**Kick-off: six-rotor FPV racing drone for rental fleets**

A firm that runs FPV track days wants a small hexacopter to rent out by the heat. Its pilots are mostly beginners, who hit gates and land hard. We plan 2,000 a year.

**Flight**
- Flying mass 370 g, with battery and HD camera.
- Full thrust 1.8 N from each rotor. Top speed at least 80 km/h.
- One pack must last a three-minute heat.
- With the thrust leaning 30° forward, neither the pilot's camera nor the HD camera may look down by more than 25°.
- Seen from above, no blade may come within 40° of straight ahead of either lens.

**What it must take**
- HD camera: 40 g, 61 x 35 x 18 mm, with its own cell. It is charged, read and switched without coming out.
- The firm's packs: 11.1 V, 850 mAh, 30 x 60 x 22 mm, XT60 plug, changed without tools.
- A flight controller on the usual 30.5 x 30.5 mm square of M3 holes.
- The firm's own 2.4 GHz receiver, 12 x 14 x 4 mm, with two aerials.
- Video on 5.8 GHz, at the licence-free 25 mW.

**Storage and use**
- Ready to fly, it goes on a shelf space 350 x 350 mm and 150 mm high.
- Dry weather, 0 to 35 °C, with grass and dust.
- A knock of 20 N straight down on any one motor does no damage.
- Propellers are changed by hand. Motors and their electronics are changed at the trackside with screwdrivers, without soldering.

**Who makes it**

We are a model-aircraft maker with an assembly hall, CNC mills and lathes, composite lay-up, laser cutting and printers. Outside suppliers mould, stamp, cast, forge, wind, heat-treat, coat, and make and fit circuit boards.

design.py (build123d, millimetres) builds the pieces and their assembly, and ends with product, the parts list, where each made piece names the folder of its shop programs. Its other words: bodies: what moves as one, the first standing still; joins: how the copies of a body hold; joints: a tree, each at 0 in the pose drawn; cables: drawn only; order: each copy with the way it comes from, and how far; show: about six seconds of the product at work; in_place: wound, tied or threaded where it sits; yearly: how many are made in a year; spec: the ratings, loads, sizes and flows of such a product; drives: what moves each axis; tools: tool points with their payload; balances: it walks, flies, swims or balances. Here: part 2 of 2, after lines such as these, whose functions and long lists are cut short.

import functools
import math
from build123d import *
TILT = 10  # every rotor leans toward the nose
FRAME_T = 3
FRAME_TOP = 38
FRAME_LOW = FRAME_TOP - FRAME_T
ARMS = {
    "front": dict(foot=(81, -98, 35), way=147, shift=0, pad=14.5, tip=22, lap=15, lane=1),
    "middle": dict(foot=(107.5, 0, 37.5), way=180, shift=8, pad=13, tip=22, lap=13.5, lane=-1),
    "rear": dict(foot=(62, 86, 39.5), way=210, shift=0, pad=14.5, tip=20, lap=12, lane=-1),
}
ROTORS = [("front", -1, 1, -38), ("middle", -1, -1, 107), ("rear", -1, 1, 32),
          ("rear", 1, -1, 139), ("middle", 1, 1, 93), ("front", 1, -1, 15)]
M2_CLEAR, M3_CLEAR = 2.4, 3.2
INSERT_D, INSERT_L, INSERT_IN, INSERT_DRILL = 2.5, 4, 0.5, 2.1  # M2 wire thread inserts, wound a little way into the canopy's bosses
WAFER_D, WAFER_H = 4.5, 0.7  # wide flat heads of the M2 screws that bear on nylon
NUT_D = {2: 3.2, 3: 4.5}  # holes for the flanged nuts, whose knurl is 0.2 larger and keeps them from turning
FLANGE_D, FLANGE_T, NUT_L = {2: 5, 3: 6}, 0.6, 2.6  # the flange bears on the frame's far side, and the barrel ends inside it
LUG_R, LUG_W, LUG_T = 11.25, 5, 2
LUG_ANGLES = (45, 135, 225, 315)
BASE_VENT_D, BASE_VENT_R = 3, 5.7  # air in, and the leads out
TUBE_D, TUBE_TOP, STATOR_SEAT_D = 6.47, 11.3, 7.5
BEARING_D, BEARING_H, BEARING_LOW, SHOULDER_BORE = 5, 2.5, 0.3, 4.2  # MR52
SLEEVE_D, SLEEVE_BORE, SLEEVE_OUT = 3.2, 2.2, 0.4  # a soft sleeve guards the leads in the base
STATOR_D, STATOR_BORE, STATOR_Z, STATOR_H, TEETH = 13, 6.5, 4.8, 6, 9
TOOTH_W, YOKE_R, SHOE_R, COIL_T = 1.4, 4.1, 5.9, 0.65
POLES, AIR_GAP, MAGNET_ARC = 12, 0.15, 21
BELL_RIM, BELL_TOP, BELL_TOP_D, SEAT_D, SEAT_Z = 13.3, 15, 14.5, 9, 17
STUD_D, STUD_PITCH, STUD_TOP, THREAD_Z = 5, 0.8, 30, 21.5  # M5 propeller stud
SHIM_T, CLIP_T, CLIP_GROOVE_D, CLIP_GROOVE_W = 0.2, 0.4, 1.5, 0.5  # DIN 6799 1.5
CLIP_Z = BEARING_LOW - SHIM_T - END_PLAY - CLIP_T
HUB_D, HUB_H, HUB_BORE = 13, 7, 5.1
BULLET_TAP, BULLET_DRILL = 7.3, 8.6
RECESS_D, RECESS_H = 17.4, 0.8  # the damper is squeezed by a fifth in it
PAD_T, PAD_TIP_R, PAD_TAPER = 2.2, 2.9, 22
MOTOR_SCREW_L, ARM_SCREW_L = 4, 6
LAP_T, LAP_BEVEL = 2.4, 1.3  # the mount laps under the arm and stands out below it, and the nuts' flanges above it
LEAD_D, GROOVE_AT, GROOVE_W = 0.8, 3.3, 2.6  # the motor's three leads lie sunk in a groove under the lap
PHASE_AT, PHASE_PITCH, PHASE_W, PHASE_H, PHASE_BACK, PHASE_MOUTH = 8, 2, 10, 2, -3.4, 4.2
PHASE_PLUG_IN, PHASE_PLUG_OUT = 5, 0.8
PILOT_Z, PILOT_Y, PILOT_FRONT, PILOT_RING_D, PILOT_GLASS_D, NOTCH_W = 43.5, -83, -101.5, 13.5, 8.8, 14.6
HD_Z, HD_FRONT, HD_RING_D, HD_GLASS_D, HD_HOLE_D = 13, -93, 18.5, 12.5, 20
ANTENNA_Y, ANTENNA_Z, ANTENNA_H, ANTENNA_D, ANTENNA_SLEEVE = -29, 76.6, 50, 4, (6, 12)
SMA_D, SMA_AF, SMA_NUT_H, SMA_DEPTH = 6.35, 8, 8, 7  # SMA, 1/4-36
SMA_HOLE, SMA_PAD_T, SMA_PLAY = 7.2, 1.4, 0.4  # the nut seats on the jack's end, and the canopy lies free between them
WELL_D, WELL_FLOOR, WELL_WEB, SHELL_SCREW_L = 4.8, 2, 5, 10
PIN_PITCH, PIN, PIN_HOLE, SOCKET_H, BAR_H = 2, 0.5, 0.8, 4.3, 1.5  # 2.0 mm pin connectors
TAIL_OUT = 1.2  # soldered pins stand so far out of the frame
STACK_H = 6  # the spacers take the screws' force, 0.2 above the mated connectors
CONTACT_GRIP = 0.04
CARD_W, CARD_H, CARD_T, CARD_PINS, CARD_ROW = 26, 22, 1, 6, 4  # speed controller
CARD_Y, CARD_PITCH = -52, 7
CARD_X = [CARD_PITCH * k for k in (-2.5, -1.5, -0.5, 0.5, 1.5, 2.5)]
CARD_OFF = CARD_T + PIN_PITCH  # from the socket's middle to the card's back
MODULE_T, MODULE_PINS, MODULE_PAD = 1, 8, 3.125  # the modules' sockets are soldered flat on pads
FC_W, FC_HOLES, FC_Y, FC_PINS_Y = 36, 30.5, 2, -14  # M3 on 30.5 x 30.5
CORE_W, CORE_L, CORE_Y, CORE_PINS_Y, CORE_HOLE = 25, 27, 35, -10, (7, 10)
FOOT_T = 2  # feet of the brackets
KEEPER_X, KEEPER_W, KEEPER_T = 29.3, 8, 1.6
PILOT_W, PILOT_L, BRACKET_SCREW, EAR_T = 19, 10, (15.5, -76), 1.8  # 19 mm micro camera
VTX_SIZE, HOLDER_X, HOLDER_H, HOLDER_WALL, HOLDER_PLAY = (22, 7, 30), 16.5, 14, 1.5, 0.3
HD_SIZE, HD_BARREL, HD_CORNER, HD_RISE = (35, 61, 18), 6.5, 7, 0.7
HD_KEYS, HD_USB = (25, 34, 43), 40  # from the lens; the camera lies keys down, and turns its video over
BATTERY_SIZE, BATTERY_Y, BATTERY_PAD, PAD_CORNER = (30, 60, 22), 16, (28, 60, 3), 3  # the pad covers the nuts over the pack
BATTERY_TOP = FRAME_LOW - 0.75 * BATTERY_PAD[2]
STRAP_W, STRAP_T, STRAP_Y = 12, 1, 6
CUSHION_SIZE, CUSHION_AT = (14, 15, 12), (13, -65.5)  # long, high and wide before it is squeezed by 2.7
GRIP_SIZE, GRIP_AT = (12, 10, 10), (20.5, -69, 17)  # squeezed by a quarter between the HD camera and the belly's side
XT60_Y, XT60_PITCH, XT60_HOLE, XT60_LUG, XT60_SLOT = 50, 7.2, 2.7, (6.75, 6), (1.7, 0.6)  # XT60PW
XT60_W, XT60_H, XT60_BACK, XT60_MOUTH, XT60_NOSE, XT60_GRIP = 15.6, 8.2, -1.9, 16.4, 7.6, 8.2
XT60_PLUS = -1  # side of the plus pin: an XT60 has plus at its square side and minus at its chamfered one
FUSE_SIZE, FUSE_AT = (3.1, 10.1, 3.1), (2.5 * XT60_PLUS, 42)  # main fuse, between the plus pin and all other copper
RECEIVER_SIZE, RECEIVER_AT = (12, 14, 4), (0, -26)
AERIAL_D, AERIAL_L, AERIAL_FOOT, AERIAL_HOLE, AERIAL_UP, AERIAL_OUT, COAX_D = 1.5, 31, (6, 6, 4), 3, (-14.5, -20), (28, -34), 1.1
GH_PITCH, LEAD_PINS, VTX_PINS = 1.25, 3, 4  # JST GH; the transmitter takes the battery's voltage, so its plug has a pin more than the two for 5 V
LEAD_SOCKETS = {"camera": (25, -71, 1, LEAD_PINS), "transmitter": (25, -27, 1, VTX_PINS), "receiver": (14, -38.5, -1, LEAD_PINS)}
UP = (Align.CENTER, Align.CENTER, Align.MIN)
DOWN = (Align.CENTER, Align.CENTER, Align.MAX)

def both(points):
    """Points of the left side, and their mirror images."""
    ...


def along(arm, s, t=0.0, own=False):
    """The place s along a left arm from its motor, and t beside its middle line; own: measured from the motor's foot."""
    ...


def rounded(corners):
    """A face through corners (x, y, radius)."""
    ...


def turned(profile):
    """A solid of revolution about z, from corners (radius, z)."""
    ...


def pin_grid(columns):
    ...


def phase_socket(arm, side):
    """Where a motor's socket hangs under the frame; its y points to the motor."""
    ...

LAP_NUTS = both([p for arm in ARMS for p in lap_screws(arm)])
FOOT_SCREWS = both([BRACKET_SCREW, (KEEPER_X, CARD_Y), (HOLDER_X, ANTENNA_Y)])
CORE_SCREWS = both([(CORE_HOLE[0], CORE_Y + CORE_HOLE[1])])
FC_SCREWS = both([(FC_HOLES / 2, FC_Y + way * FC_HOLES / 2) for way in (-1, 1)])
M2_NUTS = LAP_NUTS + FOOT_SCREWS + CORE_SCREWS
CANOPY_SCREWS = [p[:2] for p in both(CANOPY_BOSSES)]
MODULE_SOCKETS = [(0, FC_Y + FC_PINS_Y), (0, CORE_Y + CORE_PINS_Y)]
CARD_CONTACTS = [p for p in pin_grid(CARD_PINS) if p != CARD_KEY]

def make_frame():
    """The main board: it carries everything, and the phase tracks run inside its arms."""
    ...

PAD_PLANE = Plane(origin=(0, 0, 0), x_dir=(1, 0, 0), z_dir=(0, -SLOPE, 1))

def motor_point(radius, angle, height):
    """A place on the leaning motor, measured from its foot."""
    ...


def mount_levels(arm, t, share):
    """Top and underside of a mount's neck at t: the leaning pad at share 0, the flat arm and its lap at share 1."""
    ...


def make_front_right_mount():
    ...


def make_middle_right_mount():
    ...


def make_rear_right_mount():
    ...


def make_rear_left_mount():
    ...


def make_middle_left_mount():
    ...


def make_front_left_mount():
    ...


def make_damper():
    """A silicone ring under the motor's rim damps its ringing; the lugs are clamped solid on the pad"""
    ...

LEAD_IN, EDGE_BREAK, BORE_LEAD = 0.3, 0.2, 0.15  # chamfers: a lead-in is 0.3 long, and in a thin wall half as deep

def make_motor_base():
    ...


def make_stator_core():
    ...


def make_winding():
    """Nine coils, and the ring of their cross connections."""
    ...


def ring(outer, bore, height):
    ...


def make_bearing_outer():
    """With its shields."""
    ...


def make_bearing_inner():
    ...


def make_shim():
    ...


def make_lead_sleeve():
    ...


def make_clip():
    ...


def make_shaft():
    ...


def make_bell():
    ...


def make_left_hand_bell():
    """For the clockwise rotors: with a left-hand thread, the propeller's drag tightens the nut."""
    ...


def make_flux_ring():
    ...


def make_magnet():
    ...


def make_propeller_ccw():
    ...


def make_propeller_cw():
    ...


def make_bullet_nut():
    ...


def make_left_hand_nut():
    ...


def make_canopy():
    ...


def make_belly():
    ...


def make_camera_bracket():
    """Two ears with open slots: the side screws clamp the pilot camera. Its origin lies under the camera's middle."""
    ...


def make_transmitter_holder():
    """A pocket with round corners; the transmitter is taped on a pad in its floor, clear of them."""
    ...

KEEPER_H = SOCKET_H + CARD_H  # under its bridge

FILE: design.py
def keeper_room():
    """The opening under the keeper's bridge, with a notch for the top edge of each card."""
    leg, comb = KEEPER_X - 4.4, KEEPER_H - 1
    notches = [p for x in CARD_X[::-1] for m in [x - CARD_OFF + CARD_T / 2]
               for p in ((m + 1.1, comb), (m + 0.6, KEEPER_H), (m - 0.6, KEEPER_H), (m - 1.1, comb))]
    return [(-leg, 0), (leg, 0), (leg - 1.2, comb), *notches, (1.2 - leg, comb)]


def make_card_keeper():
    """A bridge that holds the six controllers down in their sockets."""
    leg, top, foot = KEEPER_X - 4.4 + KEEPER_T, KEEPER_H + KEEPER_T - 0.3, KEEPER_X + 2.8
    with BuildPart() as part:
        with BuildSketch():
            RectangleRounded(2 * foot, KEEPER_W, 2.5)
        extrude(amount=top, taper=1)
        with BuildSketch(Plane.XZ):
            half = [(foot + 1, 0, 0), (foot + 1, FOOT_T, 0), (leg, FOOT_T, 0.6), (leg - 1.2, top, 2)]
            add(rounded(half + [(-x, z, r) for x, z, r in half[::-1]]))
            Polygon(*keeper_room(), align=None, mode=Mode.SUBTRACT)
        extrude(amount=KEEPER_W, both=True, mode=Mode.INTERSECT)
        with Locations((-KEEPER_X, 0), (KEEPER_X, 0)):
            Hole(M2_CLEAR / 2)
    return part.part


def foam(length, width, thickness):
    with BuildPart() as part:
        with BuildSketch():
            RectangleRounded(length, width, PAD_CORNER)
        extrude(amount=thickness)
    return part.part


def make_battery_pad():
    return foam(*BATTERY_PAD)


def make_camera_cushion():
    """Two are stuck under the frame, and press the HD camera down into its saddles."""
    return foam(*CUSHION_SIZE)


def make_camera_grip():
    """Two are stuck in the belly's sides, and hold the HD camera when the belly is off."""
    return foam(*GRIP_SIZE)


# ================================================================ plug-in boards
def module(width, length, centre, thickness, corner, holes):
    with BuildPart() as part:
        with BuildSketch():
            with Locations(centre):
                RectangleRounded(width, length, corner)
            for places, d in holes:
                with Locations(*places):
                    Circle(d / 2, mode=Mode.SUBTRACT)
        extrude(amount=thickness)
    return part.part


def make_speed_controller():
    return module(CARD_W, CARD_H, (0, CARD_H / 2), CARD_T, 1, [([(u, CARD_ROW + v) for u, v in pin_grid(CARD_PINS)], PIN_HOLE)])


def make_flight_controller():
    return module(FC_W, FC_W, (0, 0), MODULE_T, 2.5,
                  [([(x, y - FC_Y) for x, y in FC_SCREWS], M3_CLEAR), ([(u, FC_PINS_Y + v) for u, v in pin_grid(MODULE_PINS)], PIN_HOLE)])


def make_core_module():
    return module(CORE_W, CORE_L, (0, 0), MODULE_T, 2.5,
                  [(both([CORE_HOLE]), M2_CLEAR), ([(u, CORE_PINS_Y + v) for u, v in pin_grid(MODULE_PINS)], PIN_HOLE)])


# ================================================================ bought parts
def socket(columns, contacts):
    with BuildPart() as part:
        Box(columns * PIN_PITCH + 0.4, 2 * PIN_PITCH, SOCKET_H, align=UP)
        with Locations(*[(u, v, SOCKET_H) for u, v in contacts]):
            Box(PIN - CONTACT_GRIP, PIN, SOCKET_H - 0.2, align=DOWN, mode=Mode.SUBTRACT)
    return part.part


def make_card_socket():
    body = socket(CARD_PINS, [(u, -v) for u, v in CARD_CONTACTS])
    with BuildPart() as part:
        add(body)
        with Locations(*pin_grid(CARD_PINS)):
            Box(PIN, PIN, FRAME_T + TAIL_OUT, align=DOWN)
    return part.part


def make_module_socket():
    body = socket(MODULE_PINS, pin_grid(MODULE_PINS))
    with BuildPart() as part:
        add(body)
        with GridLocations(PIN_PITCH, 0, MODULE_PINS, 1):
            Box(PIN, 2 * MODULE_PAD, 0.2, align=UP)
    return part.part


def make_module_header():
    """It hangs under its board, whose underside is z = 0."""
    with BuildPart() as part:
        Box(MODULE_PINS * PIN_PITCH, 2 * PIN_PITCH, BAR_H, align=DOWN)
        with Locations(*[(u, v, MODULE_T + 0.9) for u, v in pin_grid(MODULE_PINS)]):
            Box(PIN, PIN, MODULE_T + 0.9 + BAR_H + 4, align=DOWN)
    return part.part


def make_card_header():
    """Angled, in the card's own frame."""
    with BuildPart() as part:
        with Locations((0, BAR_H / 2, CARD_T)):
            Box(CARD_PINS * PIN_PITCH, BAR_H, 2 * PIN_PITCH, align=UP)
        for u, v in CARD_CONTACTS:
            with Locations((u, CARD_ROW + v + PIN / 2, CARD_OFF + v + PIN / 2)):
                Box(PIN, CARD_ROW + v + 4 + PIN / 2, PIN, align=(Align.CENTER, Align.MAX, Align.MAX))
                Box(PIN, PIN, CARD_OFF + v + 1, align=(Align.CENTER, Align.MAX, Align.MAX))
    return part.part


def gh_socket(pins):
    plug = (pins + 1) * GH_PITCH
    with BuildPart() as part:
        Box(plug + 2, 4.3, 4.1, align=UP)
        with Locations((0, 0, 0.8)):
            Box(plug - CONTACT_GRIP, 2.8, 4, align=UP, mode=Mode.SUBTRACT)
    return part.part


LEAD_PLUG_TOP = 7.3


def gh_plug(pins):
    with BuildPart() as part:
        with Locations((0, 0, 0.8)):
            Box((pins + 1) * GH_PITCH, 2.8, LEAD_PLUG_TOP - 0.8, align=UP)
        with Locations((0, 0.5, 4.3)):
            Box(3, 3.8, LEAD_PLUG_TOP - 4.3, align=UP)
    return part.part


def make_lead_socket():
    return gh_socket(LEAD_PINS)


def make_lead_plug():
    return gh_plug(LEAD_PINS)


def make_transmitter_socket():
    return gh_socket(VTX_PINS)


def make_transmitter_plug():
    return gh_plug(VTX_PINS)


def phase_key(grip=0.0):
    """The keyed section of a motor's plug, at its socket's mouth."""
    w, top, low = PHASE_W / 2 - 1.2 - grip, -0.3, 0.2 - PHASE_H
    return Plane.XZ.offset(-PHASE_MOUTH) * rounded([(-w, low, 0), (w, low, 0), (w, top - 0.6, 0), (w - 0.6, top, 0), (0.6 - w, top, 0), (-w, top - 0.6, 0)])


def make_motor_socket():
    mouth = phase_key(CONTACT_GRIP / 2)
    with BuildPart() as part:
        with Locations((0, (PHASE_BACK + PHASE_MOUTH) / 2, 0)):
            Box(PHASE_W, PHASE_MOUTH - PHASE_BACK, PHASE_H, align=DOWN)
        extrude(mouth, amount=PHASE_PLUG_IN, dir=(0, -1, 0), mode=Mode.SUBTRACT)
    return part.part


def make_motor_plug():
    section = Pos(0, PHASE_PLUG_OUT, 0) * phase_key()
    with BuildPart() as part:
        extrude(section, amount=PHASE_PLUG_IN + PHASE_PLUG_OUT, dir=(0, -1, 0))
    return part.part


def xt60_key(inset):
    """The keyed section of an XT60 at its socket's mouth, hanging under z = 0."""
    w, top, low, key = XT60_W / 2 - inset, -inset, inset - XT60_H, 2
    return Plane.XZ.offset(-XT60_MOUTH) * rounded([(-w, top, 0), (-w, low, 0), (w - key, low, 0), (w, low + key, 0), (w, top - key, 0), (w - key, top, 0)])


def make_battery_socket():
    shell, mouth = xt60_key(0), xt60_key(0.8 + CONTACT_GRIP / 2)
    with BuildPart() as part:
        extrude(shell, amount=XT60_MOUTH - XT60_BACK, dir=(0, -1, 0))
        extrude(mouth, amount=XT60_NOSE + 0.2, dir=(0, -1, 0), mode=Mode.SUBTRACT)
        with Locations(*both([(XT60_PITCH / 2, 0, -1)])):
            Cylinder(XT60_HOLE / 2 - 0.1, 1 + FRAME_T + TAIL_OUT, align=UP)
        with Locations(*both([(*XT60_LUG, -2)])):
            Box(XT60_SLOT[1] - 0.2, XT60_SLOT[0] - 0.5, 2 + FRAME_T + TAIL_OUT, align=UP)
    return part.part


def make_battery_plug():
    grip, nose = xt60_key(0.1), xt60_key(0.8)
    with BuildPart() as part:
        extrude(grip, amount=XT60_GRIP, dir=(0, 1, 0))
        extrude(nose, amount=XT60_NOSE, dir=(0, -1, 0))
    return part.part


def make_battery():
    with BuildPart() as part:
        Box(*BATTERY_SIZE, align=DOWN)
        fillet(part.edges().filter_by(Axis.Y), 3)
    return part.part


def make_strap():
    """Round the battery and over the frame, whose top is z = 0."""
    high = FRAME_TOP - BATTERY_TOP + BATTERY_SIZE[2]
    w = BATTERY_SIZE[0] / 2
    loop = lambda t: rounded([(-w - t, t, t + 0.1), (-w - t, -high - t, t + 3), (w + t, -high - t, t + 3), (w + t, t, t + 0.1)])
    outer, inner = loop(STRAP_T), loop(0)
    with BuildPart() as part:
        with BuildSketch(Plane.XZ):
            add(outer)
            add(inner, mode=Mode.SUBTRACT)
        extrude(amount=STRAP_W / 2, both=True)
    return part.part


def forward(profile):
    """A turned shape whose axis points to the nose."""
    with BuildPart() as part:
        with BuildSketch():
            Polygon(*[(r, -s) for r, s in profile], align=None)
        revolve(axis=Axis.Y)
    return part.part


PILOT_REACH = PILOT_Y - PILOT_FRONT


def make_pilot_camera():
    r, glass, s = PILOT_RING_D / 2, PILOT_GLASS_D / 2, PILOT_REACH
    lens = forward([(0, 0), (4.5, 0), (4.5, s - 7), (r, s - 7), (r, s - 0.4), (r - 0.4, s), (r - 0.9, s), (glass, s - 1), (glass, s - 2.2), (0, s - 2.2)])
    with BuildPart() as part:
        Box(PILOT_W, PILOT_L, PILOT_W)
        fillet(part.edges().filter_by(Axis.Y), 2)
        add(lens)
        with Locations(*both([(PILOT_W / 2, 0, 0)])):
            Cylinder(1, 8, rotation=(0, 90, 0), mode=Mode.SUBTRACT)
    return part.part


def make_pilot_lens():
    return forward([(0, PILOT_REACH - 2.2), (PILOT_GLASS_D / 2, PILOT_REACH - 2.2), (PILOT_GLASS_D / 2, PILOT_REACH - 1.3), (0, PILOT_REACH - 1.3)])


def make_hd_camera():
    """Its origin is the middle of the lens's front."""
    barrel = forward([(0, -HD_BARREL - 1), (7.5, -HD_BARREL - 1), (7.5, -3), (0, -3)])
    with BuildPart() as part:
        with BuildSketch(Plane.XZ.offset(-HD_BARREL)):
            with Locations((0, HD_RISE)):
                RectangleRounded(HD_SIZE[0], HD_SIZE[2], HD_CORNER)
        extrude(amount=HD_BARREL - HD_SIZE[1])
        chamfer(part.faces().sort_by(Axis.Y)[-1].edges(), 1)
        add(barrel)
        with Locations(*[(0, y, HD_RISE - HD_SIZE[2] / 2) for y in HD_KEYS]):
            Cylinder(3, 1)
        with Locations((HD_SIZE[0] / 2, HD_USB, HD_RISE)):
            Box(10, 7.5, 2.6, mode=Mode.SUBTRACT)  # micro USB, which charges it and reads its card
    return part.part


def make_hd_ring():
    r, glass = HD_RING_D / 2, HD_GLASS_D / 2
    return forward([(glass, -3), (r, -3), (r, -0.4), (r - 0.4, 0), (glass + 0.3, 0), (glass, -0.3)])


def make_hd_lens():
    return forward([(0, -3), (HD_GLASS_D / 2, -3), (HD_GLASS_D / 2, -1.5), (0, -1.5)])


JACK_SEAT = ANTENNA_Z - SMA_PAD_T - 2 * SMA_PLAY - FRAME_TOP - FOOT_T
JACK_TOP = ANTENNA_Z + SMA_DEPTH - FRAME_TOP - FOOT_T


def make_transmitter():
    with BuildPart() as part:
        Box(*VTX_SIZE, align=UP)
        with BuildSketch(Plane.XY.offset(VTX_SIZE[2])):
            RegularPolygon(SMA_AF / 2, 6, major_radius=False)
        extrude(amount=JACK_SEAT - VTX_SIZE[2])
        Cylinder(SMA_D / 2, JACK_TOP, align=UP)
    return part.part


def make_antenna_nut():
    with BuildPart() as part:
        with BuildSketch():
            RegularPolygon(SMA_AF / 2, 6, major_radius=False)
        extrude(amount=SMA_NUT_H)
        Cylinder(SMA_D / 2, SMA_DEPTH, align=UP, mode=Mode.SUBTRACT)
    return part.part


def make_antenna():
    with BuildPart() as part:
        with Locations((0, 0, SMA_NUT_H)):
            Cylinder(ANTENNA_SLEEVE[0] / 2, ANTENNA_SLEEVE[1], align=UP)
            Cylinder(ANTENNA_D / 2, ANTENNA_H - SMA_NUT_H, align=UP)
        fillet(part.edges().sort_by(Axis.Z)[-1], 1.7)
        chamfer(part.edges().filter_by(GeomType.CIRCLE).group_by(SortBy.RADIUS)[-1].sort_by(Axis.Z)[-1], 0.5)
    return part.part


def make_receiver():
    with BuildPart() as part:
        Box(*RECEIVER_SIZE, align=DOWN)
        fillet(part.edges().filter_by(Axis.Y), 0.8)
    return part.part


def make_aerial():
    with BuildPart() as part:
        Box(*AERIAL_FOOT, align=UP)
        Cylinder(AERIAL_D / 2, AERIAL_FOOT[2] + AERIAL_L, align=UP)
        fillet(part.edges().sort_by(Axis.Z)[-1], 0.5)
    return part.part


def make_flanged_nut(d):
    """Its flange lies under z = 0."""
    r, flange = NUT_D[d] / 2, FLANGE_D[d] / 2
    return turned([(d / 2, -FLANGE_T), (flange, -FLANGE_T), (flange, 0), (r, 0), (r, NUT_L - LEAD_IN), (r - BORE_LEAD, NUT_L), (d / 2, NUT_L)])


def make_spacer(d):
    return ring(2 * d, d + 0.2, STACK_H)


def screw(profile, top, cross):
    body = turned(profile)
    with BuildPart() as part:
        add(body)
        with Locations((0, 0, top)):
            Box(cross, cross / 4, cross / 2.5, align=DOWN, mode=Mode.SUBTRACT)
            Box(cross / 4, cross, cross / 2.5, align=DOWN, mode=Mode.SUBTRACT)
    return part.part


def make_wafer_screw(length):
    r = WAFER_D / 2
    return screw([(0, -length), (0.8, -length), (1, 0.2 - length), (1, 0), (r, 0), (r, WAFER_H - 0.2), (r - 0.2, WAFER_H), (0, WAFER_H)], WAFER_H, 1.7)


def make_pan_screw(d, length, head, high):
    return screw([(0, -length), (0.38 * d, -length), (d / 2, 0.12 * d - length), (d / 2, 0), (head / 2, 0), (head / 2, 0.45 * high), (0.3 * head, high), (0, high)], high, d)


def make_thread_insert():
    return ring(INSERT_D, 2, INSERT_L)


def make_main_fuse():
    with BuildPart() as part:
        Box(*FUSE_SIZE, align=UP)
    return part.part


# ================================================================ places
def foot(arm, side):
    x, y, z = ARMS[arm]["foot"]
    return Vector(side * x, y, z)


MOTORS = [Pos(foot(arm, side)) * Rot(TILT, 0, 0) for arm, side, *_ in ROTORS]
SPINNING = [motor * Rot(0, 0, rotor[3]) for motor, rotor in zip(MOTORS, ROTORS)]
CARDS = [Plane((x - CARD_OFF, CARD_Y, FRAME_TOP + SOCKET_H), x_dir=(0, 1, 0), z_dir=(1, 0, 0)).location for x in CARD_X]
LEADS = {name: Pos(x, y, FRAME_TOP if up > 0 else FRAME_LOW) * Rot(0, 90 - 90 * up, 0) for name, (x, y, up, _) in LEAD_SOCKETS.items()}
PHASES = [phase_socket(arm, side) for arm, side, *_ in ROTORS]
AERIAL_Z = FRAME_LOW - AERIAL_FOOT[0] / 2
OVER = Rot(180, 0, 0)
MODULE_Z = FRAME_TOP + STACK_H

if __name__ == "__main__":
    damper, motor_base, stator_core, winding = make_damper(), make_motor_base(), make_stator_core(), make_winding()
    bearing_outer, bearing_inner, shim, clip = make_bearing_outer(), make_bearing_inner(), make_shim(), make_clip()
    shaft, flux_ring, magnet, lead_sleeve = make_shaft(), make_flux_ring(), make_magnet(), make_lead_sleeve()
    bell, left_hand_bell, bullet_nut, left_hand_nut = make_bell(), make_left_hand_bell(), make_bullet_nut(), make_left_hand_nut()
    propeller_ccw, propeller_cw = make_propeller_ccw(), make_propeller_cw()
    speed_controller, card_header, card_socket = make_speed_controller(), make_card_header(), make_card_socket()
    module_socket, module_header, lead_socket, lead_plug = make_module_socket(), make_module_header(), make_lead_socket(), make_lead_plug()
    nut_m2, nut_m3, spacer_m2, spacer_m3 = make_flanged_nut(2), make_flanged_nut(3), make_spacer(2), make_spacer(3)
    arm_screw, motor_screw = make_wafer_screw(ARM_SCREW_L), make_wafer_screw(MOTOR_SCREW_L)
    shell_screw, thread_insert = make_pan_screw(2, SHELL_SCREW_L, 4, 1.6), make_thread_insert()
    pan_screw, core_screw, stack_screw = make_pan_screw(2, 5, 4, 1.6), make_pan_screw(2, 10, 4, 1.6), make_pan_screw(3, 10, 5.6, 2.4)
    motor_socket, motor_plug, aerial = make_motor_socket(), make_motor_plug(), make_aerial()
    cushion, grip, bearing_heights = make_camera_cushion(), make_camera_grip(), (BEARING_LOW, TUBE_TOP - BEARING_H)
    nut_places = [Pos(*p, FRAME_TOP) * OVER if p in LAP_NUTS else Pos(*p, FRAME_LOW) for p in M2_NUTS]
    assembly = Compound(children=[
        Pos(0, 0, FRAME_LOW) * make_frame(),  # Frame-1
        *[place * nut_m2 for place in nut_places],  # Flanged nut M2
        *[Pos(x, y, FRAME_LOW) * nut_m3 for x, y in FC_SCREWS],  # Flanged nut M3
        *[place * motor_socket for place in PHASES],  # Motor socket
        *[place * motor_plug for place in PHASES],  # Motor plug
        Pos(foot("front", -1)) * make_front_right_mount(),  # Front right mount-1
        Pos(foot("middle", -1)) * make_middle_right_mount(),  # Middle right mount-1
        Pos(foot("rear", -1)) * make_rear_right_mount(),  # Rear right mount-1
        Pos(foot("rear", 1)) * make_rear_left_mount(),  # Rear left mount-1
        Pos(foot("middle", 1)) * make_middle_left_mount(),  # Middle left mount-1
        Pos(foot("front", 1)) * make_front_left_mount(),  # Front left mount-1
        *[Pos(x, y, FRAME_LOW - LAP_T) * OVER * arm_screw for x, y in LAP_NUTS],  # Arm screw
        *[m * Pos(0, 0, -RECESS_H) * damper for m in MOTORS],  # Damper
        *[m * Rot(0, 0, a) * Pos(LUG_R, 0, -PAD_T) * OVER * motor_screw for m in MOTORS for a in LUG_ANGLES],  # Motor screw
        *[m * motor_base for m in MOTORS],  # Motor base
        *[m * Pos(-rotor[1] * BASE_VENT_R, 0, -SLEEVE_OUT) * lead_sleeve for m, rotor in zip(MOTORS, ROTORS)],  # Lead sleeve
        *[m * stator_core for m in MOTORS],  # Stator core
        *[m * winding for m in MOTORS],  # Stator winding
        *[m * Pos(0, 0, z) * bearing_outer for m in MOTORS for z in bearing_heights],  # Bearing outer ring
        *[m * Pos(0, 0, z) * bearing_inner for m in MOTORS for z in bearing_heights],  # Bearing inner ring
        *[m * shaft for m in SPINNING],  # Shaft
        *[m * Pos(0, 0, BEARING_LOW - SHIM_T) * shim for m in SPINNING],  # Thrust washer
        *[m * Pos(0, 0, CLIP_Z) * clip for m in MOTORS],  # Shaft clip
        *[m * bell for m in SPINNING[0::2]],  # Bell
        *[m * left_hand_bell for m in SPINNING[1::2]],  # Left-hand bell
        *[m * flux_ring for m in SPINNING],  # Flux ring
        *[m * Rot(0, 0, k * 360 / POLES) * magnet for m in SPINNING for k in range(POLES)],  # Magnet
        *[m * Pos(0, 0, SEAT_Z) * propeller_ccw for m in SPINNING[0::2]],  # Propeller CCW
        *[m * Pos(0, 0, SEAT_Z) * propeller_cw for m in SPINNING[1::2]],  # Propeller CW
        *[m * Pos(0, 0, SEAT_Z + HUB_H) * bullet_nut for m in SPINNING[0::2]],  # Bullet nut
        *[m * Pos(0, 0, SEAT_Z + HUB_H) * left_hand_nut for m in SPINNING[1::2]],  # Left-hand nut
        *[Pos(x, CARD_Y, FRAME_TOP) * Rot(0, 0, 90) * card_socket for x in CARD_X],  # Card socket
        *[place * speed_controller for place in CARDS],  # Speed controller
        *[place * card_header for place in CARDS],  # Card header
        Pos(0, CARD_Y, FRAME_TOP) * make_card_keeper(),  # Card keeper-1
        *[Pos(x, y, FRAME_TOP) * module_socket for x, y in MODULE_SOCKETS],  # Module socket
        *[Pos(x, y, MODULE_Z) * module_header for x, y in MODULE_SOCKETS],  # Module header
        Pos(0, FC_Y, MODULE_Z) * make_flight_controller(),  # Flight controller-1
        *[Pos(x, y, FRAME_TOP) * spacer_m3 for x, y in FC_SCREWS],  # Spacer M3
        *[Pos(x, y, MODULE_Z + MODULE_T) * stack_screw for x, y in FC_SCREWS],  # Stack screw
        Pos(0, CORE_Y, MODULE_Z) * make_core_module(),  # Core module-1
        *[Pos(x, y, FRAME_TOP) * spacer_m2 for x, y in CORE_SCREWS],  # Spacer M2
        *[Pos(x, y, MODULE_Z + MODULE_T) * core_screw for x, y in CORE_SCREWS],  # Core screw
        *[LEADS[name] * lead_socket for name in ("camera", "receiver")],  # Lead socket
        *[LEADS[name] * lead_plug for name in ("camera", "receiver")],  # Lead plug
        LEADS["transmitter"] * make_transmitter_socket(),  # Transmitter socket-1
        LEADS["transmitter"] * make_transmitter_plug(),  # Transmitter plug-1
        Pos(0, PILOT_Y, FRAME_TOP) * make_camera_bracket(),  # Camera bracket-1
        Pos(0, PILOT_Y, PILOT_Z) * make_pilot_camera(),  # Pilot camera-1
        Pos(0, PILOT_Y, PILOT_Z) * make_pilot_lens(),  # Pilot lens-1
        *[Pos(s * (PILOT_W / 2 + 0.05 + EAR_T), PILOT_Y, PILOT_Z) * Rot(0, s * 90, 0) * pan_screw for s in (-1, 1)],  # Camera screw
        Pos(0, ANTENNA_Y, FRAME_TOP) * make_transmitter_holder(),  # Transmitter holder-1
        Pos(0, ANTENNA_Y, FRAME_TOP + FOOT_T) * make_transmitter(),  # Video transmitter-1
        *[Pos(x, y, FRAME_TOP + FOOT_T) * pan_screw for x, y in FOOT_SCREWS],  # Foot screw
        Pos(*RECEIVER_AT, FRAME_LOW) * make_receiver(),  # Receiver-1
        Pos(*AERIAL_UP, FRAME_TOP) * aerial,  # Receiver aerial-1
        Pos(*AERIAL_OUT, AERIAL_Z) * Rot(0, 90, 0) * aerial,  # Receiver aerial-2
        Pos(0, 0, FRAME_TOP) * make_canopy(),  # Canopy-1
        *[Pos(x, y, FRAME_TOP + INSERT_IN) * thread_insert for x, y in CANOPY_SCREWS],  # Thread insert
        *[Pos(x, y, FRAME_LOW - WELL_FLOOR) * OVER * shell_screw for x, y in CANOPY_SCREWS],  # Canopy screw
        Pos(0, ANTENNA_Y, ANTENNA_Z) * make_antenna_nut(),  # Antenna nut-1
        Pos(0, ANTENNA_Y, ANTENNA_Z) * make_antenna(),  # Antenna-1
        Pos(*FUSE_AT, FRAME_TOP) * make_main_fuse(),  # Main fuse-1
        Pos(0, XT60_Y, FRAME_LOW) * make_battery_socket(),  # Battery socket-1
        Pos(0, XT60_Y, FRAME_LOW) * make_battery_plug(),  # Battery plug-1
        Pos(0, BATTERY_Y, FRAME_LOW - BATTERY_PAD[2]) * make_battery_pad(),  # Battery pad-1
        Pos(0, BATTERY_Y, BATTERY_TOP) * make_battery(),  # Battery-1
        Pos(0, STRAP_Y, FRAME_TOP) * make_strap(),  # Battery strap-1
        *[Plane.YZ.location * Pos(y, FRAME_LOW - CUSHION_SIZE[1] / 2, x - CUSHION_SIZE[2] / 2) * cushion for x, y in both([CUSHION_AT])],  # Camera cushion
        *[Plane.YZ.location * Pos(y, z, x - GRIP_SIZE[2] / 2) * grip for x, y, z in both([GRIP_AT])],  # Camera grip
        Pos(0, HD_FRONT, HD_Z) * make_hd_camera(),  # HD camera-1
        Pos(0, HD_FRONT, HD_Z) * make_hd_ring(),  # HD lens ring-1
        Pos(0, HD_FRONT, HD_Z) * make_hd_lens(),  # HD lens-1
        Pos(0, 0, FRAME_LOW) * Rot(0, 180, 0) * make_belly(),  # Belly-1
    ])


# ================================================================ product
def named(piece, numbers):
    return [f"{piece}-{n}" for n in numbers]


def xyz(v, way=1):
    return [round(way * c, 3) for c in v]


def made(folder, material, finish):
    return {"folder": folder, "material": material, "finish": finish}


def unit(name, material, finish, grams, *threads):
    entry = {"bought": name, "material": material, "finish": finish, "grams": grams}
    return {**entry, "threads": list(threads)} if threads else entry


def thread(male, d, pitch, start, end):
    return {"male": male, "d": d, "pitch": pitch, "from": list(start), "to": list(end)}

def motor_lead(arm, side, k):
    """From the winding down through base and mount, along the groove under the lap, and into the motor's plug."""
    a, at = ARMS[arm], Vector(ARMS[arm]["foot"])
    way, down, end = Vector(*along(arm, 1, -a["shift"], True)), -PAD_PLANE.z_dir, a["tip"] + a["lap"]
    beside, lane, sunk = motor_point(0.5, -120 * k, 0), a["lane"] * GROOVE_AT + k * LEAD_D, FRAME_LOW - LAP_T + LEAD_D / 2 - 0.05
    first, second = (at + motor_point(BASE_VENT_R, 180, z) + beside for z in (STATOR_Z - COIL_T - 0.6, -1.5))
    third = Vector(*along(arm, a["pad"], lane), at.Z + mount_levels(arm, lane, 0)[1] - 1.2)
    points = [(first, down), (second, down), (third, way), *((Vector(*along(arm, s, lane), sunk), way) for s in (a["tip"], end - 2)),
              (Vector(*along(arm, end + PHASE_AT - PHASE_MOUTH - PHASE_PLUG_OUT, k * PHASE_PITCH), FRAME_LOW - PHASE_H / 2), way)]
    flip = lambda v: xyz((side * v.X, v.Y, v.Z))
    return {"d": LEAD_D, "finish": "black silicone", "through": [["frame", flip(p), flip(d)] for p, d in points]}


def lead(d, finish, *points):
    return {"d": d, "finish": finish, "through": [["frame", list(p), list(way)] for p, way in points]}


def plug_end(name):
    x, y, up, _ = LEAD_SOCKETS[name]
    return (x, y, (FRAME_TOP if up > 0 else FRAME_LOW) + up * LEAD_PLUG_TOP), (0, 0, -up)


def battery_lead(side, colour):
    """From the pack's back, out through the slot in the tail, and round into the plug."""
    low, high, plug = BATTERY_TOP - BATTERY_SIZE[2] + 1.7, FRAME_LOW - XT60_H / 2, XT60_Y + XT60_MOUTH + XT60_GRIP
    start, end, bend = 3.6 + 1.7 * side, side * XT60_PITCH / 2, (high - low) / 2 + 0.5
    return lead(3, colour, ((start, BATTERY_Y + BATTERY_SIZE[1] / 2, low), (0, 1, 0)), ((start, plug, high - 2 * bend), (0, 1, 0)),
                (((start + end) / 2, plug + bend, high - bend), (0, 0, 1)), ((end, plug, high), (0, -1, 0)))


ROTOR_AXIS = xyz(PAD_PLANE.z_dir)
BELOW, ABOVE = [0, 0, -1], [0, 0, 1]
SIX = range(1, 7)
ROTOR_NAMES = [f"{arm} {'right' if side < 0 else 'left'} rotor" for arm, side, *_ in ROTORS]
MOUNTS = [name.capitalize().replace("rotor", "mount") for name in ROTOR_NAMES]
PROPELLERS, BELLS, BULLETS = ([f"{ccw if n % 2 else cw}-{(n + 1) // 2}" for n in SIX]
                              for ccw, cw in (("Propeller CCW", "Propeller CW"), ("Bell", "Left-hand bell"), ("Bullet nut", "Left-hand nut")))
STUD_THREAD = thread(True, STUD_D, STUD_PITCH, (0, 0, THREAD_Z), (0, 0, STUD_TOP))
NUT_THREAD = thread(False, STUD_D, STUD_PITCH, (0, 0, 0), (0, 0, BULLET_TAP))
STATOR = "wound stator 1306, 9 slots, 3100 KV, 16.8 V, 6 A"
BEARING = "ball bearing MR52ZZ 2 x 5 x 2.5"
PILOT = "FPV micro camera 19 x 19, 5 V 0.6 W, with lead"
HD = "HD action camera 61 x 35 x 18, with its own cell and card"
ANTENNA = "antenna 5.8 GHz with SMA plug"
BATTERY = "LiPo flight battery 3S 11.1 V 850 mAh 45C, with XT60 lead"
WAFER = {length: unit(f"wafer-head screw M2x{length}, head {WAFER_D} x {WAFER_H}, with locking patch", "steel", "blackened steel", round(0.08 + 0.02 * length, 2),
                      thread(True, 2, 0.4, (0, 0, 0), (0, 0, -length))) for length in (ARM_SCREW_L, MOTOR_SCREW_L)}
NUTS = named("Flanged nut M2", range(1, len(M2_NUTS) + 1)) + named("Flanged nut M3", range(1, 5))
PAN = {"bought": "ISO7045 M2x5", "finish": "blackened steel"}


def magnets(n):
    return named("Magnet", range((n - 1) * POLES + 1, n * POLES + 1))


def put(copies, way, travel):
    return {"put": copies if isinstance(copies, list) else [copies], "from": list(way), "travel": travel}


def motor_steps(n):
    """Each rotor is balanced with dabs of resin in its bell before it goes in; the plug is crimped on once the leads are through the base."""
    up, down, outward = ROTOR_AXIS, xyz(ROTOR_AXIS, -1), xyz(Plane(PHASES[n - 1]).y_dir)
    rotor = [{"put": [BELLS[n - 1]]}, put(f"Shaft-{n}", down, 10), put(f"Flux ring-{n}", down, 18), put(magnets(n), down, 15)]
    return [{"group": f"bell {n}", "steps": rotor},
            {"group": f"motor {n}", "steps": [
                {"put": [f"Motor base-{n}"]},
                put([f"Bearing outer ring-{2 * n - 1}", f"Bearing inner ring-{2 * n - 1}"], down, 6),
                put([f"Bearing outer ring-{2 * n}", f"Bearing inner ring-{2 * n}"], up, 6),
                put([f"Stator core-{n}", f"Stator winding-{n}"], up, 12),
                put(f"Lead sleeve-{n}", down, 5), put(f"@bell {n}", up, 16), put(f"Thrust washer-{n}", down, 4),
                {"put": [f"Shaft clip-{n}"], "path": [[-3, 0, 0], xyz(ROTOR_AXIS, -4)]}]},
            {"group": f"mount {n}", "steps": [
                {"put": [f"{MOUNTS[n - 1]}-1"]}, put(f"Damper-{n}", up, 5), put(f"@motor {n}", up, 10),
                put(named("Motor screw", range(4 * n - 3, 4 * n + 1)), down, 8)]},
            put(f"Motor plug-{n}", outward, PHASE_PLUG_IN + 1), put(f"@mount {n}", BELOW, 12)]


def plug_in(group, board, header, way):
    return [{"group": group, "steps": [{"put": [board]}, put(header, way, 8)]}, put("@" + group, ABOVE, 30)]


# Supply rails
#   VBAT   battery, 11.1 V (16.8 V at most), 28 A: 16 AWG leads, XT60 plug, 40 A main fuse, 0.5 milliohm shunt, copper of the frame, to the six controllers.
#          Each has an 8 A fuse and a shunt of its own, and holds its motor to 6 A at any throttle and voltage (4 A rated).
#          At that limit a rotor makes 20,900 rpm from 8.5 V, and its card draws 4.6 A of three cells or 3.5 A of four: 28 A in all at most
#   VAUX   from VBAT through a 1.5 A fuse, 0.5 A: core module, and video transmitter by a four-pin plug
#   +5V    converter on the core module, 2 A: flight controller, display chip, pilot camera and receiver, through the frame
#   +3V3   regulator on the flight controller, fed by +5V or by USB through a diode each, 0.15 A: processor and inertial sensor
# Motors   each has its own controller card, three tracks inside the arm, a socket under it, and the three sleeved ends of its winding with their plug.
#          A phase carries the 6 A for two thirds of the time: 4.9 A rms. There are no brakes or encoders: the controller reads the voltage of the idle phase.
# Signals  two aerials > coaxial leads > receiver > lead > frame > flight controller > six pulse lines > controllers;
#          USB port > TVS array > flight controller;
#          pilot camera > lead > display chip > lead > transmitter > antenna; shunt > two sense lines > amplifier > flight controller
# Battery  a flight pack has no cut-out of its own, and is charged outside; the core module measures it, and the pilot sees its warning.
#          The HD camera runs on its own cell. The pack's balance lead is tucked in beside it and isn't drawn
# Stop     the radio's motor-off switch and the failsafe stop all six; pulling the battery's plug, behind the tail and under the rotors' plane, cuts everything.
product = {
    "name": "FPV racing hexacopter with tilted rotors",
    "yearly": 2000,
    "pieces": {
        "Frame": made("frame", "FR4", "#242226 plastic"),
        **{name: made(name.lower().replace(" ", "_"), "PA6-GF30", "#242226 plastic") for name in MOUNTS},
        "Damper": made("damper", "silicone", "black rubber"),
        "Motor base": made("motor_base", "aluminium 6061-T6", "black anodised"),
        "Shaft": made("shaft", "stainless steel 420", "stainless steel"),
        "Bell": {**made("bell", "aluminium 7075-T6", "black anodised"), "threads": [STUD_THREAD]},
        "Left-hand bell": {**made("left_hand_bell", "aluminium 7075-T6", "black anodised"), "threads": [{**STUD_THREAD, "left": True}]},
        "Flux ring": made("flux_ring", "free-cutting steel 11SMnPb30", "#201f1e paint"),
        "Propeller CCW": made("propeller_ccw", "PA6-GF30", "#2cf04a plastic"),
        "Propeller CW": made("propeller_cw", "PA6-GF30", "#2cf04a plastic"),
        "Bullet nut": {**made("bullet_nut", "aluminium 6061-T6", "black anodised"), "threads": [NUT_THREAD]},
        "Left-hand nut": {**made("left_hand_nut", "aluminium 6061-T6", "black anodised"), "threads": [{**NUT_THREAD, "left": True}]},
        "Canopy": made("canopy", "PC-ABS", "#2b282c plastic"),
        "Belly": made("belly", "PC-ABS", "#2b282c plastic"),
        "Camera bracket": made("camera_bracket", "PA6-GF30", "black plastic"),
        "Transmitter holder": made("transmitter_holder", "PA6-GF30", "black plastic"),
        "Card keeper": made("card_keeper", "PA6-GF30", "black plastic"),
        "Battery pad": made("battery_pad", "foam", "dark grey foam"),
        "Camera cushion": made("camera_cushion", "foam", "dark grey foam"),
        "Camera grip": made("camera_grip", "foam", "dark grey foam"),
        "Speed controller": made("speed_controller", "FR4", "#1d4fa0 plastic"),
        "Flight controller": made("flight_controller", "FR4", "#1d4fa0 plastic"),
        "Core module": made("core_module", "FR4", "#1d4fa0 plastic"),
        "Stator core": unit(STATOR, "electrical steel", "grey steel", 2.7),
        "Stator winding": unit(STATOR, "copper", "copper", 1.2),
        "Magnet": unit("arc magnet NdFeB N48SH, 6 x 2.7 x 1.3", "neodymium", "nickel", 0.15),
        "Bearing outer ring": unit(BEARING, "bearing steel", "steel", 0.14),
        "Bearing inner ring": unit(BEARING, "bearing steel", "steel", 0.05),
        "Lead sleeve": unit("silicone sleeving 3.2 x 2.2, as a grommet", "silicone", "black rubber", 0.015),
        "Thrust washer": unit("shim washer 2 x 3.2 x 0.2", "brass", "brass", 0.01),
        "Shaft clip": {"bought": "DIN6799 1.5"},
        "Flanged nut M2": unit("knurled press nut M2, 3.2 x 2.6, flange 5 x 0.6", "stainless steel", "blackened steel", 0.19,
                               thread(False, 2, 0.4, (0, 0, -FLANGE_T), (0, 0, NUT_L))),
        "Flanged nut M3": unit("knurled press nut M3, 4.5 x 2.6, flange 6 x 0.6", "stainless steel", "blackened steel", 0.31,
                               thread(False, 3, 0.5, (0, 0, -FLANGE_T), (0, 0, NUT_L))),
        # Tightened to 0.06 N m, which gives 150 N, and 14 MPa on the nylon under the head
        "Arm screw": WAFER[ARM_SCREW_L], "Motor screw": WAFER[MOTOR_SCREW_L],
        # The other machine screws are set with medium thread locker
        "Camera screw": PAN, "Foot screw": PAN,
        "Core screw": {"bought": "ISO7045 M2x10"},
        "Stack screw": {"bought": "ISO7045 M3x10"},
        # Locked by its patch, since thread locker can crack the shells' PC-ABS
        "Canopy screw": unit(f"pan-head screw M2x{SHELL_SCREW_L}, with locking patch", "steel", "blackened steel", 0.36,
                             thread(True, 2, 0.4, (0, 0, 0), (0, 0, -SHELL_SCREW_L))),
        "Thread insert": unit("wire thread insert M2 x 4", "stainless steel", "stainless steel", 0.05,
                              thread(False, 2, 0.4, (0, 0, 0), (0, 0, INSERT_L))),
        "Main fuse": unit("surface-mount fuse 40 A, 10.1 x 3.1 x 3.1, for 16.8 V or more", "brass", "nickel", 0.4),
        "Spacer M2": unit("round spacer M2 x 6, bore 2.2, outside 4, nylon", "nylon", "white plastic", 0.06),
        "Spacer M3": unit("round spacer M3 x 6, bore 3.2, outside 6, nylon", "nylon", "white plastic", 0.14),
        "Card socket": unit("pin socket 2x6, 2 mm pitch, long tails, with a key plug, 3 A a contact", "PBT", "black plastic", 0.3),
        "Card header": unit("pin header 2x6, 2 mm pitch, angled, keyed, 3 A a pin", "brass", "gold", 0.35),
        "Module socket": unit("pin socket 2x8, 2 mm pitch, surface mount", "PBT", "black plastic", 0.4),
        "Module header": unit("pin header 2x8, 2 mm pitch, straight", "brass", "gold", 0.4),
        "Lead socket": unit("socket JST GH, 3 pins, upright", "nylon", "white plastic", 0.15),
        "Lead plug": unit("plug JST GH, 3 pins", "nylon", "white plastic", 0.1),
        "Transmitter socket": unit("socket JST GH, 4 pins, upright", "nylon", "white plastic", 0.18),
        "Transmitter plug": unit("plug JST GH, 4 pins", "nylon", "white plastic", 0.12),
        "Motor socket": unit("socket Pico-Lock 2.0, 3 pins, side entry, 5.5 A", "nylon", "black plastic", 0.2),
        "Motor plug": unit("plug Pico-Lock 2.0, 3 pins, 5.5 A", "nylon", "black plastic", 0.1),
        "Battery socket": unit("board connector XT60PW-M, 30 A, 60 A for seconds", "nylon", "yellow plastic", 3.8),
        "Battery plug": unit("plug XT60-F, 30 A, 60 A for seconds", "nylon", "yellow plastic", 3.2),
        "Battery": unit(BATTERY, "lithium polymer", "#9a9ea3 plastic", 72),
        "Battery strap": unit("hook-and-loop strap 12 x 180", "fabric", "red fabric", 1.2),
        "Pilot camera": unit(PILOT, "ABS", "#242226 plastic", 6, *(thread(False, 2, 0.4, (s * PILOT_W / 2, 0, 0), (s * (PILOT_W / 2 - 4), 0, 0)) for s in (-1, 1))),
        "Pilot lens": unit(PILOT, "glass", "#6b655f plastic", 0.1),
        "HD camera": unit(HD, "ABS", "black plastic", 38.5),
        "HD lens ring": unit(HD, "aluminium", "#5c575e paint", 1),
        "HD lens": unit(HD, "glass", "#45403a plastic", 0.4),
        "Video transmitter": unit("video transmitter 5.8 GHz 25 mW, 7 to 20 V 1 W, with SMA jack and lead", "tinplate", "nickel", 7,
                                  thread(True, SMA_D, 25.4 / 36, (0, 0, JACK_SEAT), (0, 0, JACK_TOP))),
        "Antenna nut": unit(ANTENNA, "brass", "gold", 1.8, thread(False, SMA_D, 25.4 / 36, (0, 0, 0), (0, 0, SMA_DEPTH))),
        "Antenna": unit(ANTENNA, "TPU", "#4a474c plastic", 1.5),
        "Receiver": unit("radio receiver 2.4 GHz, 5 V 0.2 W, with two U.FL aerial sockets and lead", "FR4", "dark grey plastic", 1.5),
        "Receiver aerial": unit("whip aerial 2.4 GHz, 31 mm, with self-adhesive foot and U.FL lead", "TPU", "black plastic", 0.35),
    },
    "bodies": {
        "frame": ["Frame-1"],
        **{name: [BELLS[n - 1], f"Shaft-{n}", f"Flux ring-{n}", *magnets(n), f"Thrust washer-{n}", f"Shaft clip-{n}", PROPELLERS[n - 1], BULLETS[n - 1],
                  *named("Bearing inner ring", (2 * n - 1, 2 * n))] for n, name in zip(SIX, ROTOR_NAMES)},
    },
    "joins": [
        # The nuts are drawn to the root of their knurl
        *([nut, "Frame-1", "press"] for nut in NUTS),
        *([f"Bearing outer ring-{k}", f"Motor base-{n}", "press"] for n in SIX for k in (2 * n - 1, 2 * n)),
        # The shaft is a push fit in the inner rings, and comes out once the clip is off
        *([f"Bearing inner ring-{k}", f"Shaft-{n}", "press"] for n in SIX for k in (2 * n - 1, 2 * n)),
        *([f"Stator core-{n}", f"Motor base-{n}", "glue"] for n in SIX),
        *([f"Lead sleeve-{n}", f"Motor base-{n}", "press"] for n in SIX),
        *([f"{piece}-{n}", BELLS[n - 1], "press"] for n in SIX for piece in ("Shaft", "Flux ring")),
        *([magnet, f"Flux ring-{n}", "glue"] for n in SIX for magnet in magnets(n)),
        *([f"Shaft clip-{n}", f"Shaft-{n}", "snap"] for n in SIX),
        *([copy, "Frame-1", "solder"] for copy in named("Card socket", SIX) + named("Motor socket", SIX) + named("Module socket", (1, 2))
          + named("Lead socket", (1, 2)) + ["Transmitter socket-1", "Battery socket-1", "Main fuse-1"]),
        # Wound into the canopy's tapped bosses
        *([insert, "Canopy-1", "press"] for insert in named("Thread insert", range(1, 5))),
        *([f"Card header-{n}", f"Speed controller-{n}", "solder"] for n in SIX),
        ["Module header-1", "Flight controller-1", "solder"], ["Module header-2", "Core module-1", "solder"],
        # Plugs are held by their sprung contacts (the small ones by a latch too), and are pulled out by hand
        *([f"Card header-{n}", f"Card socket-{n}", "press"] for n in SIX),
        *([f"Module header-{n}", f"Module socket-{n}", "press"] for n in (1, 2)),
        *([f"Lead plug-{n}", f"Lead socket-{n}", "press"] for n in (1, 2)),
        ["Transmitter plug-1", "Transmitter socket-1", "press"],
        *([f"Motor plug-{n}", f"Motor socket-{n}", "press"] for n in SIX),
        ["Battery plug-1", "Battery socket-1", "press"],
        # Ring and lens come fitted to the camera
        ["HD lens ring-1", "HD camera-1", "glue"], ["HD lens-1", "HD camera-1", "glue"],
        # Double-sided tape and self-adhesive foam, which can be peeled off
        ["Video transmitter-1", "Transmitter holder-1", "glue"], ["Receiver-1", "Frame-1", "glue"],
        *([copy, "Frame-1", "glue"] for copy in ("Battery pad-1", *named("Camera cushion", (1, 2)), *named("Receiver aerial", (1, 2)))),
        *([copy, "Belly-1", "glue"] for copy in named("Camera grip", (1, 2))),
        # The strap runs through two slots of the frame and closes on itself by hook and loop
        ["Battery strap-1", "Frame-1", "tie"], ["Battery strap-1", "Battery-1", "tie"],
    ],
    "joints": [{"name": name, "type": "hinge", "on": "frame", "moves": name, "at": xyz(foot(arm, side)), "axis": ROTOR_AXIS}
               for name, (arm, side, *_) in zip(ROTOR_NAMES, ROTORS)],
    # 3100 rpm/V is 3.1 mN m/A: 4 A rated, 6 A peak; the propeller takes 17 mN m at 20,000 rpm, and gives 1.8 N
    "drives": [{"joint": name, "by": [f"Stator core-{n}", f"Flux ring-{n}"], "rated": 0.012, "peak": 0.018, "speed": 120000} for n, name in zip(SIX, ROTOR_NAMES)],
    "tools": [{"on": "Belly-1", "at": [0, HD_FRONT + HD_SIZE[1] / 2, HD_Z], "payload_kg": 0.04}],
    "balances": True,
    "cables": [
        *(motor_lead(arm, side, k) for arm, side, *_ in ROTORS for k in (-1, 0, 1)),
        battery_lead(XT60_PLUS, "red silicone"), battery_lead(-XT60_PLUS, "black silicone"),
        lead(1.2, "black silicone", ((5, PILOT_Y + PILOT_L / 2, PILOT_Z + 6), (0, 1, 0)), ((14, -71, PILOT_Z + 7.5), (1, 0, 0)), plug_end("camera")),
        lead(1.2, "black silicone", ((VTX_SIZE[0] / 2, ANTENNA_Y, FRAME_TOP + 20), (1, 0, 0)), plug_end("transmitter")),
        lead(1.2, "black silicone", ((RECEIVER_AT[0] + 3, RECEIVER_AT[1] - 3, FRAME_LOW - RECEIVER_SIZE[2]), (0, 0, -1)),
             ((RECEIVER_AT[0] + 9.5, RECEIVER_AT[1] - 8.5, FRAME_LOW - 11.4), (0.76, -0.65, 0)), plug_end("receiver")),
        lead(COAX_D, "grey plastic", ((RECEIVER_AT[0] - RECEIVER_SIZE[0] / 2, AERIAL_UP[1], AERIAL_Z - 0.4), (-1, 0, 0)),
             ((*AERIAL_UP, FRAME_LOW + 1), (0, 0, 1)), ((*AERIAL_UP, FRAME_TOP), (0, 0, 1))),
        lead(COAX_D, "grey plastic", ((RECEIVER_AT[0] + RECEIVER_SIZE[0] / 2, RECEIVER_AT[1] - 5, AERIAL_Z), (1, 0, 0)),
             ((AERIAL_OUT[0] - 12, AERIAL_OUT[1], AERIAL_Z), (1, 0, 0)), ((*AERIAL_OUT, AERIAL_Z), (1, 0, 0))),
    ],
    "order": [
        {"put": ["Frame-1"]},
        put(NUTS[:len(LAP_NUTS)], ABOVE, 6), put(NUTS[len(LAP_NUTS):], BELOW, 6),
        put(named("Card socket", SIX) + named("Module socket", (1, 2)) + ["Lead socket-1", "Transmitter socket-1", "Main fuse-1"], ABOVE, 8),
        put(["Battery socket-1", "Lead socket-2", *named("Motor socket", SIX)], BELOW, 8),
        *(step for n in SIX for step in motor_steps(n)),
        put(named("Arm screw", range(1, len(LAP_NUTS) + 1)), BELOW, 8),
        put(["Battery pad-1", "Receiver-1", "Receiver aerial-2"], BELOW, 10), put("Receiver aerial-1", ABOVE, 10),
        {"put": ["Battery strap-1"], "in_place": "threaded"},
        *(step for n in SIX for step in plug_in(f"card {n}", f"Speed controller-{n}", f"Card header-{n}", (1, 0, 0))),
        put(["Card keeper-1", "Transmitter holder-1", "Camera bracket-1"], ABOVE, 35),
        put(named("Foot screw", SIX), ABOVE, 35),
        put(named("Spacer M3", range(1, 5)) + named("Spacer M2", (1, 2)), ABOVE, 10),
        *plug_in("flight controller", "Flight controller-1", "Module header-1", BELOW),
        *plug_in("core", "Core module-1", "Module header-2", BELOW),
        put(named("Stack screw", range(1, 5)) + named("Core screw", (1, 2)), ABOVE, 15),
        put(["Pilot camera-1", "Pilot lens-1"], ABOVE, 20),
        put("Camera screw-1", (-1, 0, 0), 8), put("Camera screw-2", (1, 0, 0), 8),
        put("Video transmitter-1", ABOVE, 30),
        put(["Lead plug-1", "Transmitter plug-1"], ABOVE, 10), put("Lead plug-2", BELOW, 10),
        {"group": "canopy", "steps": [{"put": ["Canopy-1"]}, put(named("Thread insert", range(1, 5)), BELOW, 8)]},
        put("@canopy", ABOVE, 50),
        put(["Antenna nut-1", "Antenna-1"], ABOVE, 10),
        put(named("Camera cushion", (1, 2)), BELOW, 10),
        {"group": "belly", "steps": [{"put": ["Belly-1"]}, put(named("Camera grip", (1, 2)), ABOVE, 30),
                                     put(["HD camera-1", "HD lens ring-1", "HD lens-1"], ABOVE, 40)]},
        put("@belly", BELOW, 35),
        put(named("Canopy screw", range(1, 5)), BELOW, 40),
        put(PROPELLERS, ROTOR_AXIS, 15),
        put(BULLETS, ROTOR_AXIS, 10),
        put("Battery-1", BELOW, 35),  # the strap is opened for it
        put("Battery plug-1", (0, 1, 0), 10),
    ],
    "show": [{"move": {name: hand * turns * 360 for name, (_, _, hand, _) in zip(ROTOR_NAMES, ROTORS) for turns in [ccw if hand > 0 else cw]},
              "seconds": 2, "steady": True} for ccw, cw in ((2, 2), (8, 8), (16, 13))],
    # The span changes with the blades' angles: 317 at most. Loads: full thrust, and a knock of five times the weight on one motor
    "spec": {"size": [None, None, 126], "grams": 370, "volts": 11.1, "mates": [["Flight controller-1", "holes 30.5"]],
             "loads": [{"on": PROPELLERS[0], "newtons": 1.8, "way": ROTOR_AXIS},
                       *({"on": f"{MOUNTS[n]}-1", "newtons": 20, "way": BELOW, "at": xyz(foot(*ROTORS[n][:2]))} for n in range(3))]},
}
